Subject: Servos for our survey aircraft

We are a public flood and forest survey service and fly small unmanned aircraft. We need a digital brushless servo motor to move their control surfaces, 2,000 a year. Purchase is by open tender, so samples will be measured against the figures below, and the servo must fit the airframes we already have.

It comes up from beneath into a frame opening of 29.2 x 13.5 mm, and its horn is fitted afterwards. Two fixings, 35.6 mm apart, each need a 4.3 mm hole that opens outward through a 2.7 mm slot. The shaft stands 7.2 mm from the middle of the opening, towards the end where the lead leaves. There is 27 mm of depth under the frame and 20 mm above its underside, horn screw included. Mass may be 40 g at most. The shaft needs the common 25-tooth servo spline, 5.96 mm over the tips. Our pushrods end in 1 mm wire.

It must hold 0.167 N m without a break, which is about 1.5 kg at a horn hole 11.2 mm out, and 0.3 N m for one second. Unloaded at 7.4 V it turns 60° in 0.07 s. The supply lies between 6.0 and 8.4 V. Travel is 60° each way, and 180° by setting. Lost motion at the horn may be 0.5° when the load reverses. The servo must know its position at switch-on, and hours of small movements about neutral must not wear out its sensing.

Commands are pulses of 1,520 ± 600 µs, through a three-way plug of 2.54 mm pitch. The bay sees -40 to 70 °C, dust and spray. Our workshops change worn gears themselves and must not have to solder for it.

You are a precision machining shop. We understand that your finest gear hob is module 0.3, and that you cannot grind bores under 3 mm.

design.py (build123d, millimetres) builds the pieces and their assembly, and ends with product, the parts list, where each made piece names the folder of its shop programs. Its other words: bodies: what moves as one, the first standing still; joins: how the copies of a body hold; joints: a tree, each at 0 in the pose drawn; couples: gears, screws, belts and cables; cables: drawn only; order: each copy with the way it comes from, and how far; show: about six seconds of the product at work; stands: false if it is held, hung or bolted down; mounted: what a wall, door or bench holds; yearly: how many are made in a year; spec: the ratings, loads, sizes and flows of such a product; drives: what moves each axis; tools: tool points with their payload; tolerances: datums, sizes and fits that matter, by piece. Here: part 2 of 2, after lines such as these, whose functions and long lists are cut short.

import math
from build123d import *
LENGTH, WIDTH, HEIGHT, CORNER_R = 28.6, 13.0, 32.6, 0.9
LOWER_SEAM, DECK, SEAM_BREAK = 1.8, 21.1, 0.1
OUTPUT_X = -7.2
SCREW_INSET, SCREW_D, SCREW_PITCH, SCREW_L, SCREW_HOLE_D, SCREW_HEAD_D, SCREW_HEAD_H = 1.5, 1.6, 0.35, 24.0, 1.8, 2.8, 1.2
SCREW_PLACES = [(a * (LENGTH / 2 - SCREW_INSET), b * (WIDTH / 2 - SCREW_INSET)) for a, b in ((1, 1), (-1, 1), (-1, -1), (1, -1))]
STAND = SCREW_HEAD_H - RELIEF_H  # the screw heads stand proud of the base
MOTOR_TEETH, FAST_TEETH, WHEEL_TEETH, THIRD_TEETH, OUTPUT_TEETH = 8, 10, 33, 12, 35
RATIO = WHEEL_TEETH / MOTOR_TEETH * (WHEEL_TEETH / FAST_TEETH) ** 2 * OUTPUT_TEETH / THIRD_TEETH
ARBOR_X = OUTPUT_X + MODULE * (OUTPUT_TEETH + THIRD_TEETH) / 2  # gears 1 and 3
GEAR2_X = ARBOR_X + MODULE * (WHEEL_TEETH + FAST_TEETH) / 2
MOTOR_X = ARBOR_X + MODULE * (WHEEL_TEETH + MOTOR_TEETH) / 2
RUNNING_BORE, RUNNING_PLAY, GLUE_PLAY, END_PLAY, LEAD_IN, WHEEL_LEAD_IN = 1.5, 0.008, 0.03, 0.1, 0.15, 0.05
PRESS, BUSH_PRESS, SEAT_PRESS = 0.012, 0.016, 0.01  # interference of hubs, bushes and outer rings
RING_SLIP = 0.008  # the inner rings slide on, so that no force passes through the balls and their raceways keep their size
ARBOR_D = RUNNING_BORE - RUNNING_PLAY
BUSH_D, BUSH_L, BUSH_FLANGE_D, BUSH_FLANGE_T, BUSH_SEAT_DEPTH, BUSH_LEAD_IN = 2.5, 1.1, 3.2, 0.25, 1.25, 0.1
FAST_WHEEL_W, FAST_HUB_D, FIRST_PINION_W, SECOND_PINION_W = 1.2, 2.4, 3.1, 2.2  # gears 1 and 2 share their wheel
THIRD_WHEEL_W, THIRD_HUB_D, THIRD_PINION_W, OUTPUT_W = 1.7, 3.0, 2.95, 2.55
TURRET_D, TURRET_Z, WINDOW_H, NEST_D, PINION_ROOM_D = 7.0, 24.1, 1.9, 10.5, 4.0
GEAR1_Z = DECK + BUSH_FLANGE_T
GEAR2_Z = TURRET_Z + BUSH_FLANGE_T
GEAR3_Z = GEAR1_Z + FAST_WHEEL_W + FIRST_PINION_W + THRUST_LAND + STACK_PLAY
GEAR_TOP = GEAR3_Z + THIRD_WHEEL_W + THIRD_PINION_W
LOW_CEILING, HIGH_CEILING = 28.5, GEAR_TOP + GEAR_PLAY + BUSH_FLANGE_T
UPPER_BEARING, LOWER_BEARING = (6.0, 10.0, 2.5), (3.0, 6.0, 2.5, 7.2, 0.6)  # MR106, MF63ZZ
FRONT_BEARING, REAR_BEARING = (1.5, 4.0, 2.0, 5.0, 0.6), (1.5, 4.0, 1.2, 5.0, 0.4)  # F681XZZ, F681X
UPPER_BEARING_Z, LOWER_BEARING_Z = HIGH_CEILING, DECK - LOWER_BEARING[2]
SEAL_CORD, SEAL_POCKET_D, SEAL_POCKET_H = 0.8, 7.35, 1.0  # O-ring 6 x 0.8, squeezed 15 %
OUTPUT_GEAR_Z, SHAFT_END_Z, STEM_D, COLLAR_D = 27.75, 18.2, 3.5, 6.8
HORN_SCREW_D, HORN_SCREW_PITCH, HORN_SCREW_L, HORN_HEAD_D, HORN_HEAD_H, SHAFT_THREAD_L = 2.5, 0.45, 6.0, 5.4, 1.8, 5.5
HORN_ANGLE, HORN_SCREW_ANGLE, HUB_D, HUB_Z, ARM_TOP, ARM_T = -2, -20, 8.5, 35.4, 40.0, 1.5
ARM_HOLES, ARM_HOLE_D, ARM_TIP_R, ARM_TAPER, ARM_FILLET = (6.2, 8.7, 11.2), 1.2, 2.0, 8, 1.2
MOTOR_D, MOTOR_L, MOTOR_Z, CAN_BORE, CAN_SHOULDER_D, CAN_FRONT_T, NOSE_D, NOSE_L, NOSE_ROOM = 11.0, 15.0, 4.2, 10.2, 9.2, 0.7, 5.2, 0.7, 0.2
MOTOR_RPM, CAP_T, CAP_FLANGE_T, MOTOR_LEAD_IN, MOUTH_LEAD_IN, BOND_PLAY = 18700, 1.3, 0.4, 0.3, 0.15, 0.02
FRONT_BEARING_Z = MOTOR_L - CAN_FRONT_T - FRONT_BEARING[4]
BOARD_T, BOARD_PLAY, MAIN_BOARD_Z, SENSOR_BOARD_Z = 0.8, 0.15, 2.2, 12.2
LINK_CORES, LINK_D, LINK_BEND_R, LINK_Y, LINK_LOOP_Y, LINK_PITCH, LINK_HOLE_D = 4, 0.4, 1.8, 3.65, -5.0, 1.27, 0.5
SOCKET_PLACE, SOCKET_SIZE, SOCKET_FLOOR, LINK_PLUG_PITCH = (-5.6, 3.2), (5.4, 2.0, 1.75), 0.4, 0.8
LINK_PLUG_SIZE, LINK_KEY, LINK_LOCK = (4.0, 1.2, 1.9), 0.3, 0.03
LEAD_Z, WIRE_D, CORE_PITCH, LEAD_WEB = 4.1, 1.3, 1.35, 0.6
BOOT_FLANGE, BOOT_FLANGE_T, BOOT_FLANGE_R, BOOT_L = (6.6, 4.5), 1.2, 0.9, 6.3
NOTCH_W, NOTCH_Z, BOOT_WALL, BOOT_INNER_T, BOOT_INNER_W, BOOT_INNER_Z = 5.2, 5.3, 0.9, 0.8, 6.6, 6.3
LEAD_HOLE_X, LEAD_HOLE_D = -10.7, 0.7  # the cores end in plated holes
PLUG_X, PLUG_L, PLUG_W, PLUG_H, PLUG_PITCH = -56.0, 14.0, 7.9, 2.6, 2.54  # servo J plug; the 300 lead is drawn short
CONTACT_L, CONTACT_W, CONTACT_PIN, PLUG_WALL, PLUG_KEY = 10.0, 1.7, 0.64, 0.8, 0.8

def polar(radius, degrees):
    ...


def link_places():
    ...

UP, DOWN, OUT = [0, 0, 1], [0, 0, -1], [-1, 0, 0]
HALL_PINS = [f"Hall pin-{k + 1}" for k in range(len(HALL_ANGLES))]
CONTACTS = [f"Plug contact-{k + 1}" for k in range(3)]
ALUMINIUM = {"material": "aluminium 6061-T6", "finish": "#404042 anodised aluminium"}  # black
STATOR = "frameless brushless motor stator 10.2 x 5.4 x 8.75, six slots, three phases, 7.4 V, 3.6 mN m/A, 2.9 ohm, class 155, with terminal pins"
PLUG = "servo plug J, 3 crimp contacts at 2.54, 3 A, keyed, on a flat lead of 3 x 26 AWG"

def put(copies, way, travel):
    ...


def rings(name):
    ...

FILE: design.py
def bearing(name, sold_as, grams):
    """The inner ring weighs as drawn; the outer one, with balls and cage, is four fifths of the bearing."""
    unit = {"bought": sold_as, "material": "bearing steel 100Cr6", "finish": "steel"}
    return {f"{name} bearing inner ring": unit, f"{name} bearing outer ring": {**unit, "grams": round(0.8 * grams, 2)}}


def thread(d, pitch, length):
    return [{"male": True, "d": d, "pitch": pitch, "from": [0, 0, 0], "to": [0, 0, -length]}]


def band(d, size, z, x=0, **more):
    return {"at": [x, d / 2, z], "size": size, **more}


def face(x, y, z):
    """A shoulder whose height sets an end play."""
    return {"at": [x, y, z], "place": 0.02}


def hinge(name, x, z):
    return {"name": name, "type": "hinge", "on": "case", "moves": name, "at": [x, 0, z + STAND], "axis": UP}


def wire(side, colour):
    """One core of the lead, from its hole in the main board through the boot to its contact in the plug."""
    y, z = side * CORE_PITCH, LEAD_Z + STAND
    way = [(LEAD_HOLE_X, y, MAIN_BOARD_Z + BOARD_T + WIRE_D / 2 + STAND), (-LENGTH / 2 + BOOT_WALL + BOOT_INNER_T, y, z), (-LENGTH / 2 - BOOT_L, y, z), (-LENGTH, y, z),
           (PLUG_X, side * PLUG_PITCH, PLUG_H / 2), (PLUG_X - PLUG_L + PLUG_WALL + CONTACT_L, side * PLUG_PITCH, PLUG_H / 2)]
    return {"d": WIRE_D, "finish": f"{colour} plastic", "through": [["case", list(point), OUT] for point in way]}


def link(k, colour):
    """One core of the encoder's lead. Its loop across the bay is the slack for plugging it in while the main board stands 12 outside the case."""
    start, end = link_places()[k][0], SOCKET_PLACE[0] + (k - (LINK_CORES - 1) / 2) * LINK_PLUG_PITCH
    middle, r = (start + end) / 2, LINK_BEND_R
    top, bottom = SENSOR_BOARD_Z + STAND, MAIN_BOARD_Z + BOARD_T + SOCKET_FLOOR + LINK_PLUG_SIZE[2] + STAND
    high, low = top - r, bottom + r
    away, back, turn = [0, -1, 0], [0, 1, 0], (high - low) / 2
    way = [((start, LINK_Y, top), DOWN), ((start, LINK_Y - r, high), away), ((middle, LINK_LOOP_Y + turn, high), away), ((middle, LINK_LOOP_Y, low + turn), DOWN),
           ((middle, LINK_LOOP_Y + turn, low), back), ((end, SOCKET_PLACE[1] - r, low), back), ((end, SOCKET_PLACE[1], bottom), DOWN)]
    return {"d": LINK_D, "finish": f"{colour} plastic", "through": [["case", list(point), heading] for point, heading in way]}


product = {
    "name": "Brushless industrial servo",
    "yearly": 2000,
    "pieces": {
        "Top cover": {"folder": "top_cover", **ALUMINIUM},
        "Middle case": {"folder": "middle_case", **ALUMINIUM},
        "Bottom cover": {"folder": "bottom_cover", **ALUMINIUM},
        # Headed to order in this length, which is no stock one
        "Case screw": {"bought": "pan head screw M1.6 x 24, head 2.8, cross recess, stainless, thread lock", "material": "stainless steel 304", "finish": "stainless steel",
                       "threads": thread(SCREW_D, SCREW_PITCH, SCREW_L)},
        "Output gear": {"folder": "output_gear", "material": "case-hardening steel 16MnCr5", "finish": "steel"},
        "Horn": {"folder": "horn", "material": "PA6-GF30", "finish": "black plastic"},
        "Horn screw": {"bought": "binding head screw M2.5 x 6, cross recess, blackened steel, thread lock", "material": "bolt steel 23MnB4", "finish": "blackened steel",
                       "threads": thread(HORN_SCREW_D, HORN_SCREW_PITCH, HORN_SCREW_L)},
        "Shaft seal": {"bought": "ORING 6x0.8", "material": "rubber NBR", "finish": "black rubber"},
        **bearing("Upper", "ball bearing MR106, 6 x 10 x 2.5, open behind the shaft seal, greased, clearance MC4", 0.55),
        **bearing("Lower", "flanged ball bearing MF63ZZ, 3 x 6 x 2.5, two shields, greased, clearance MC4", 0.34),
        **bearing("Front motor", "flanged ball bearing F681XZZ, 1.5 x 4 x 2, two shields, greased, clearance MC3", 0.17),
        **bearing("Rear motor", "flanged ball bearing F681X, 1.5 x 4 x 1.2, open inside the motor, oiled, clearance MC4", 0.11),
        "Magnet holder": {"folder": "magnet_holder", "material": "brass C360", "finish": "brass"},
        "Encoder magnet": {"bought": "ring magnet 2.9 x 1 x 2 for an angle encoder, magnetised across, neodymium N35H", "finish": "nickel", "grams": 0.09},
        "Third pinion": {"folder": "third_pinion", "material": "alloy steel 42CrMo4", "finish": "steel"},
        "Third wheel": {"folder": "third_wheel", "material": "case-hardening steel 16MnCr5", "finish": "steel"},
        "Second pinion": {"folder": "second_pinion", "material": "alloy steel 42CrMo4", "finish": "steel"},
        "First pinion": {"folder": "first_pinion", "material": "alloy steel 42CrMo4", "finish": "steel"},
        "Fast wheel": {"folder": "fast_wheel", "material": "alloy steel 42CrMo4", "finish": "steel"},
        "Bush": {"folder": "bush", "material": "phosphor bronze", "finish": "bronze"},
        "Motor can": {"folder": "motor_can", "material": "aluminium 6061-T6", "finish": "aluminium"},
        "Motor cap": {"folder": "motor_cap", "material": "phenolic laminate", "finish": "brown plastic"},
        # Stack and winding come as one unit: 31 turns of 0.15 wire on each tooth, which fill 31 % of the slots, two teeth a phase, in star
        "Stator stack": {"bought": STATOR, "material": "electrical steel M270-35A", "finish": "steel", "grams": 2.4},
        "Stator winding": {"bought": STATOR, "material": "copper", "finish": "copper", "grams": 0.9},
        "Rotor shaft": {"folder": "rotor_shaft", "material": "stainless steel 420", "finish": "stainless steel"},
        "Rotor spacer": {"folder": "rotor_spacer", "material": "brass C360", "finish": "brass"},
        "Rotor magnet": {"bought": "frameless motor rotor magnet 5 x 1.5 x 10, four poles in bonded segments, crowned to R 1.8, magnetised parallel, samarium-cobalt, Br 1.05 T",
                         "finish": "nickel", "grams": 1.5},
        "Hall board": {"folder": "hall_board", "material": "FR4", "finish": "green plastic"},
        "Hall pin": {"bought": "terminal pin 0.5 x 4.7, pointed, tinned brass", "material": "brass C260", "finish": "tin"},
        "Main board": {"folder": "main_board", "material": "FR4", "finish": "green plastic"},
        "Encoder board": {"folder": "encoder_board", "material": "FR4", "finish": "green plastic"},
        "Encoder socket": {"bought": "board socket JST BM04B-SURS-TF, 4 ways at 0.8, keyed, 0.5 A", "material": "PA6", "finish": "white plastic", "grams": 0.03},
        "Encoder plug": {"bought": "plug JST 04SUR-32S, 4 ways at 0.8, keyed, with friction lock, on 22 of 32 AWG lead", "material": "PA6", "finish": "white plastic", "grams": 0.04},
        "Board screw": {"bought": "ISO7045 M1.6x4"},  # set with thread lock
        "Thermal pad": {"folder": "thermal_pad", "material": "silicone", "finish": "#8fa6d8 rubber"},  # a soft, ceramic-filled gap pad
        "Cable boot": {"folder": "cable_boot", "material": "TPU", "finish": "black rubber"},
        "Plug housing": {"bought": PLUG, "material": "PA6", "finish": "black plastic", "grams": 0.2},
        "Plug contact": {"bought": PLUG, "material": "phosphor bronze", "finish": "gold", "grams": 0.07},
    },
    "bodies": {
        "case": ["Middle case-1"],
        "output": ["Output gear-1", "Horn-1", "Horn screw-1", "Upper bearing inner ring-1", "Lower bearing inner ring-1", "Magnet holder-1", "Encoder magnet-1"],
        "gear 3": ["Third pinion-1", "Third wheel-1"],
        "gear 2": ["Second pinion-1", "Fast wheel-2"],
        "gear 1": ["First pinion-1", "Fast wheel-1"],
        "rotor": ["Rotor shaft-1", "Rotor spacer-1", "Rotor magnet-1", "Front motor bearing inner ring-1", "Rear motor bearing inner ring-1"],
    },
    "joins": [
        ["Fast wheel-1", "First pinion-1", "press"], ["Fast wheel-2", "Second pinion-1", "press"], ["Third wheel-1", "Third pinion-1", "press"],
        ["Horn-1", "Output gear-1", "press"],
        ["Bush-1", "Middle case-1", "press"], ["Bush-2", "Middle case-1", "press"], ["Bush-3", "Top cover-1", "press"], ["Bush-4", "Top cover-1", "press"],
        ["Upper bearing outer ring-1", "Top cover-1", "press"], ["Lower bearing outer ring-1", "Middle case-1", "press"],
        ["Front motor bearing outer ring-1", "Motor can-1", "glue"], ["Rear motor bearing outer ring-1", "Motor cap-1", "press"],
        ["Magnet holder-1", "Output gear-1", "glue"], ["Encoder magnet-1", "Magnet holder-1", "glue"], ["Rotor magnet-1", "Rotor shaft-1", "glue"],
        ["Stator stack-1", "Motor can-1", "glue"], ["Hall board-1", "Motor cap-1", "glue"], ["Motor cap-1", "Motor can-1", "glue"], ["Motor can-1", "Middle case-1", "glue"],
        *[[pin, board, "solder"] for pin in HALL_PINS for board in ("Hall board-1", "Main board-1")],
        ["Stator winding-1", "Main board-1", "solder"],  # its pins only pass through the Hall board
        ["Thermal pad-1", "Main board-1", "glue"],  # by its own tacky face
        ["Encoder socket-1", "Main board-1", "solder"], ["Encoder plug-1", "Encoder socket-1", "press"],
    ],
    "joints": [
        {**hinge("output", OUTPUT_X, UPPER_BEARING_Z), "range": [-180, 180]},  # 60 each way as delivered, 180 by setting
        hinge("gear 3", ARBOR_X, GEAR3_Z), hinge("gear 2", GEAR2_X, GEAR2_Z), hinge("gear 1", ARBOR_X, GEAR1_Z), hinge("rotor", MOTOR_X, MOTOR_Z + FRONT_BEARING_Z),
    ],
    # Backlash at the horn: 0.24 degrees in the hardened teeth (0.30 as hobbed) and 0.16 in the bushes. A load also shifts the shaft in its ball bearings, by up to 0.18.
    "couples": [
        {"follows": "gear 3", "drive": "output", "ratio": -OUTPUT_TEETH / THIRD_TEETH, "between": ["Third pinion-1", "Output gear-1"]},
        {"follows": "gear 2", "drive": "gear 3", "ratio": -WHEEL_TEETH / FAST_TEETH, "between": ["Second pinion-1", "Third wheel-1"]},
        {"follows": "gear 1", "drive": "gear 2", "ratio": -WHEEL_TEETH / FAST_TEETH, "between": ["First pinion-1", "Fast wheel-2"]},
        {"follows": "rotor", "drive": "gear 1", "ratio": -WHEEL_TEETH / MOTOR_TEETH, "between": ["Rotor shaft-1", "Fast wheel-1"]},
    ],
    # 3.6 mN m/A x 131 x 0.65 (greased gears) gives 0.167 N m at 0.55 A and 0.39 N m at the 1.3 A limit, or 0.34 at an efficiency of 0.56; unloaded, 60 degrees take 0.07 s.
    # With the winding at 100 C, 6.0 V still drives 1.4 A.
    "drives": [{"joint": "output", "by": ["Stator winding-1", "Rotor magnet-1"], "rated": 0.167, "peak": 0.3, "speed": round(6 * MOTOR_RPM / RATIO), "brake": False}],
    "tools": [{"on": "Horn-1", "at": [OUTPUT_X + polar(ARM_HOLES[-1], HORN_ANGLE)[0], polar(ARM_HOLES[-1], HORN_ANGLE)[1], ARM_TOP + STAND], "payload_kg": 1.5}],
    # Rail +7V4: from the plug (red, black), 6.0 to 7.4 V (8.4 from a full pack), 1.4 A at most, behind a 2 A fuse and a 200 W suppressor that clamps under 16 V;
    #   it feeds the motor's bridge and the regulator on the main board. Above 9 V the controller brakes by shorting the winding, and returns nothing to the supply.
    # Rail +3V3: from that regulator, 35 mA; it feeds the controller, the encoder, the Hall latches and the thermistor.
    # Motor: three-phase bridge on the main board, 20 V and 5 A with its own trip; the stator's three pins reach it. An amplifier in each leg reports its current,
    #   which the controller limits to 1.3 A for one second and then to 0.65 A. The bridge's fault line stops the controller's timer.
    # Hall latches and the thermistor under the coils: controller inputs, by the six Hall pins. The current falls from 105 C and is off at 120 C.
    # Main board's warmth: the controller's own sensor, beside the socket and the large capacitor. The current falls from 80 C and is off at 85 C.
    # Encoder: controller's serial input, by its own lead and plug. All three boards are lacquered.
    # Command: white core, pulse or serial bus. There is no brake, fan or stop button: a stop cuts the supply outside.
    "cables": [wire(1, "white"), wire(0, "red"), wire(-1, "black"), *[link(k, colour) for k, colour in enumerate(("white", "yellow", "red", "black"))]],
    "order": [
        put("Middle case-1", UP, 30),
        put(["Bush-1", "Bush-2"], UP, 6),  # then reamed in place, and the case is washed before its bearing comes
        put(rings("Lower"), UP, 6),
        put("Encoder board-1", DOWN, 14),  # with its lead, which hangs out of the bay
        put(["Board screw-1", "Board screw-2"], DOWN, 16),
        {"group": "drive", "steps": [
            put("Motor can-1", UP, 20),
            put(["Stator stack-1", "Stator winding-1"], DOWN, 15),
            {"group": "rotor", "steps": [put("Rotor shaft-1", UP, 20), put(rings("Front motor"), DOWN, 17), put("Rotor spacer-1", DOWN, 15), put("Rotor magnet-1", DOWN, 15)]},
            put("@rotor", DOWN, 20),
            {"group": "end cap", "steps": [put("Motor cap-1", UP, 5), put(rings("Rear motor"), UP, 3), put("Hall board-1", UP, 3), put(HALL_PINS, UP, 6)]},
            put("@end cap", DOWN, 7),  # the stator's pins enter it first, in view, 4 before it is home
            {"group": "board", "steps": [put("Main board-1", UP, 5), put("Encoder socket-1", UP, 3)]},
            put("@board", DOWN, 5),
            put("Cable boot-1", OUT, 5),  # moulded on the lead, whose cores are then soldered into the board
            put("Encoder plug-1", UP, 3),  # once the motor stands in the mouth of its pocket
        ]},
        put("@drive", DOWN, 23),  # the board's outline clocks the motor in its pocket; no pin or tooth has to find its mate
        put(["Plug housing-1", *CONTACTS], OUT, 5),  # it comes crimped on the lead
        # Every bush, bore, arbor, tooth and the seal is wetted with lithium PAO gear grease (-50 to 130 C), 0.15 g in all, as it goes in.
        # With the top cover off, the gears come out again in the reverse order; nothing is unsoldered or unglued for that.
        # Each train is turned through under its cover; one that has a tight spot gets another gear.
        {"group": "gear 1", "steps": [put("First pinion-1", UP, 5), put("Fast wheel-1", DOWN, 3)]},
        {"put": ["@gear 1"], "path": [[0, 0, 0.4], [-2.7, 0, 0], [0, 0, 12]]},  # slid into mesh under the turret, where it drops into its nest
        {"group": "gear 2", "steps": [put("Second pinion-1", UP, 10), put("Fast wheel-2", DOWN, 4)]},
        put("@gear 2", UP, 8),
        {"group": "gear 3", "steps": [put("Third pinion-1", UP, 14), put("Third wheel-1", DOWN, 9)]},
        put("@gear 3", UP, 12),
        {"group": "output", "steps": [put("Output gear-1", UP, 22), put("Magnet holder-1", DOWN, 4), put("Encoder magnet-1", DOWN, 3)]},
        put("@output", UP, 19),
        {"group": "cover", "steps": [
            put("Top cover-1", UP, 15),
            put(["Bush-3", "Bush-4"], DOWN, 12),  # then reamed in place, and the cover is washed before its seal and open bearing come
            put("Shaft seal-1", DOWN, 15),
            put(rings("Upper"), DOWN, 14),
        ]},
        put("@cover", UP, 19),  # a film of non-setting sealant goes on the spigot, and on the bottom cover's lip
        put("Thermal pad-1", DOWN, 3),
        put("Bottom cover-1", DOWN, 4),
        put([f"Case screw-{k + 1}" for k in range(len(SCREW_PLACES))], DOWN, 26),
        put("Horn-1", UP, 5),
        put("Horn screw-1", UP, 8),
    ],
    "show": [{"move": {"output": -60}, "seconds": 0.8}, {"move": {"output": 60}, "seconds": 1.2}, {"move": {"output": -180}, "seconds": 1.4},
             {"move": {"output": 180}, "seconds": 1.8}, {"move": {"output": 0}, "seconds": 1}],
    # Hubs and bushes are drawn with twice the interference that these bands can take away. The three lengths that set the output shaft's end play leave it 0.04 to 0.16.
    "tolerances": {
        "Middle case": {"features": [band(BUSH_D, "JS7", DECK - BUSH_L / 2, ARBOR_X, position=0.02), band(BUSH_D, "JS7", TURRET_Z - BUSH_L / 2, GEAR2_X, position=0.02),
                                     band(LOWER_BEARING[1] - SEAT_PRESS, "H5", LOWER_BEARING_Z + 1, OUTPUT_X, position=0.02),
                                     face(OUTPUT_X, (LOWER_BEARING[1] + LOWER_BEARING[3]) / 4, DECK - LOWER_BEARING[4])]},
        "Top cover": {"features": [*[band(BUSH_D, "JS7", HIGH_CEILING + BUSH_L / 2, x, position=0.02) for x in (ARBOR_X, GEAR2_X)],
                                   band(UPPER_BEARING[1] - SEAT_PRESS, "H5", UPPER_BEARING_Z + 1, OUTPUT_X, position=0.02),
                                   face(OUTPUT_X, (SEAL_POCKET_D + UPPER_BEARING[1]) / 4, UPPER_BEARING_Z + UPPER_BEARING[2])]},
        "Output gear": {"features": [*[band(bore - RING_SLIP, "h5", z + 1, position=0.01) for bore, z in ((UPPER_BEARING[0], UPPER_BEARING_Z), (LOWER_BEARING[0], LOWER_BEARING_Z))],
                                     face(0, (UPPER_BEARING[0] + COLLAR_D) / 4, UPPER_BEARING_Z - END_PLAY)]},
        "Bush": {"features": [band(BUSH_D + BUSH_PRESS, "js6", -BUSH_L / 2, position=0.01), band(RUNNING_BORE, "JS6", -BUSH_L / 2, position=0.01)]},
        "Fast wheel": {"features": [band(FAST_HUB_D, "JS6", FAST_WHEEL_W / 2)]},
        "Third wheel": {"features": [band(THIRD_HUB_D, "JS6", THIRD_WHEEL_W / 2, position=0.01)]},
        "First pinion": {"features": [band(FAST_HUB_D + PRESS, "js6", FAST_WHEEL_W / 2), {"at": [0, 0, FIRST_PINION_W], "d": RUNNING_BORE, "size": "JS6"}]},
        **{name: {"features": [band(hub + PRESS, "js6", FAST_WHEEL_W / 2), *[band(ARBOR_D, "js5", z) for z in (-BUSH_L / 2, GEAR_TOP - hub_z + BUSH_L / 2)]]}
           for name, hub, hub_z in (("Second pinion", FAST_HUB_D, GEAR2_Z), ("Third pinion", THIRD_HUB_D, GEAR3_Z))},
        "Rotor shaft": {"features": [band(FRONT_BEARING[0] - RING_SLIP, "h5", FRONT_BEARING_Z)]},
        "Motor cap": {"features": [band(REAR_BEARING[1] - SEAT_PRESS, "H6", REAR_BEARING[4])]},
    },
    "stands": False,
    "mounted": ["Top cover-1"],
    "spec": {"grams": 30,
             "celsius": [-40, 70],
             "volts": 7.4, "watts": 4, "loads": [{"joint": "output", "newton_metres": 0.167}]},
}
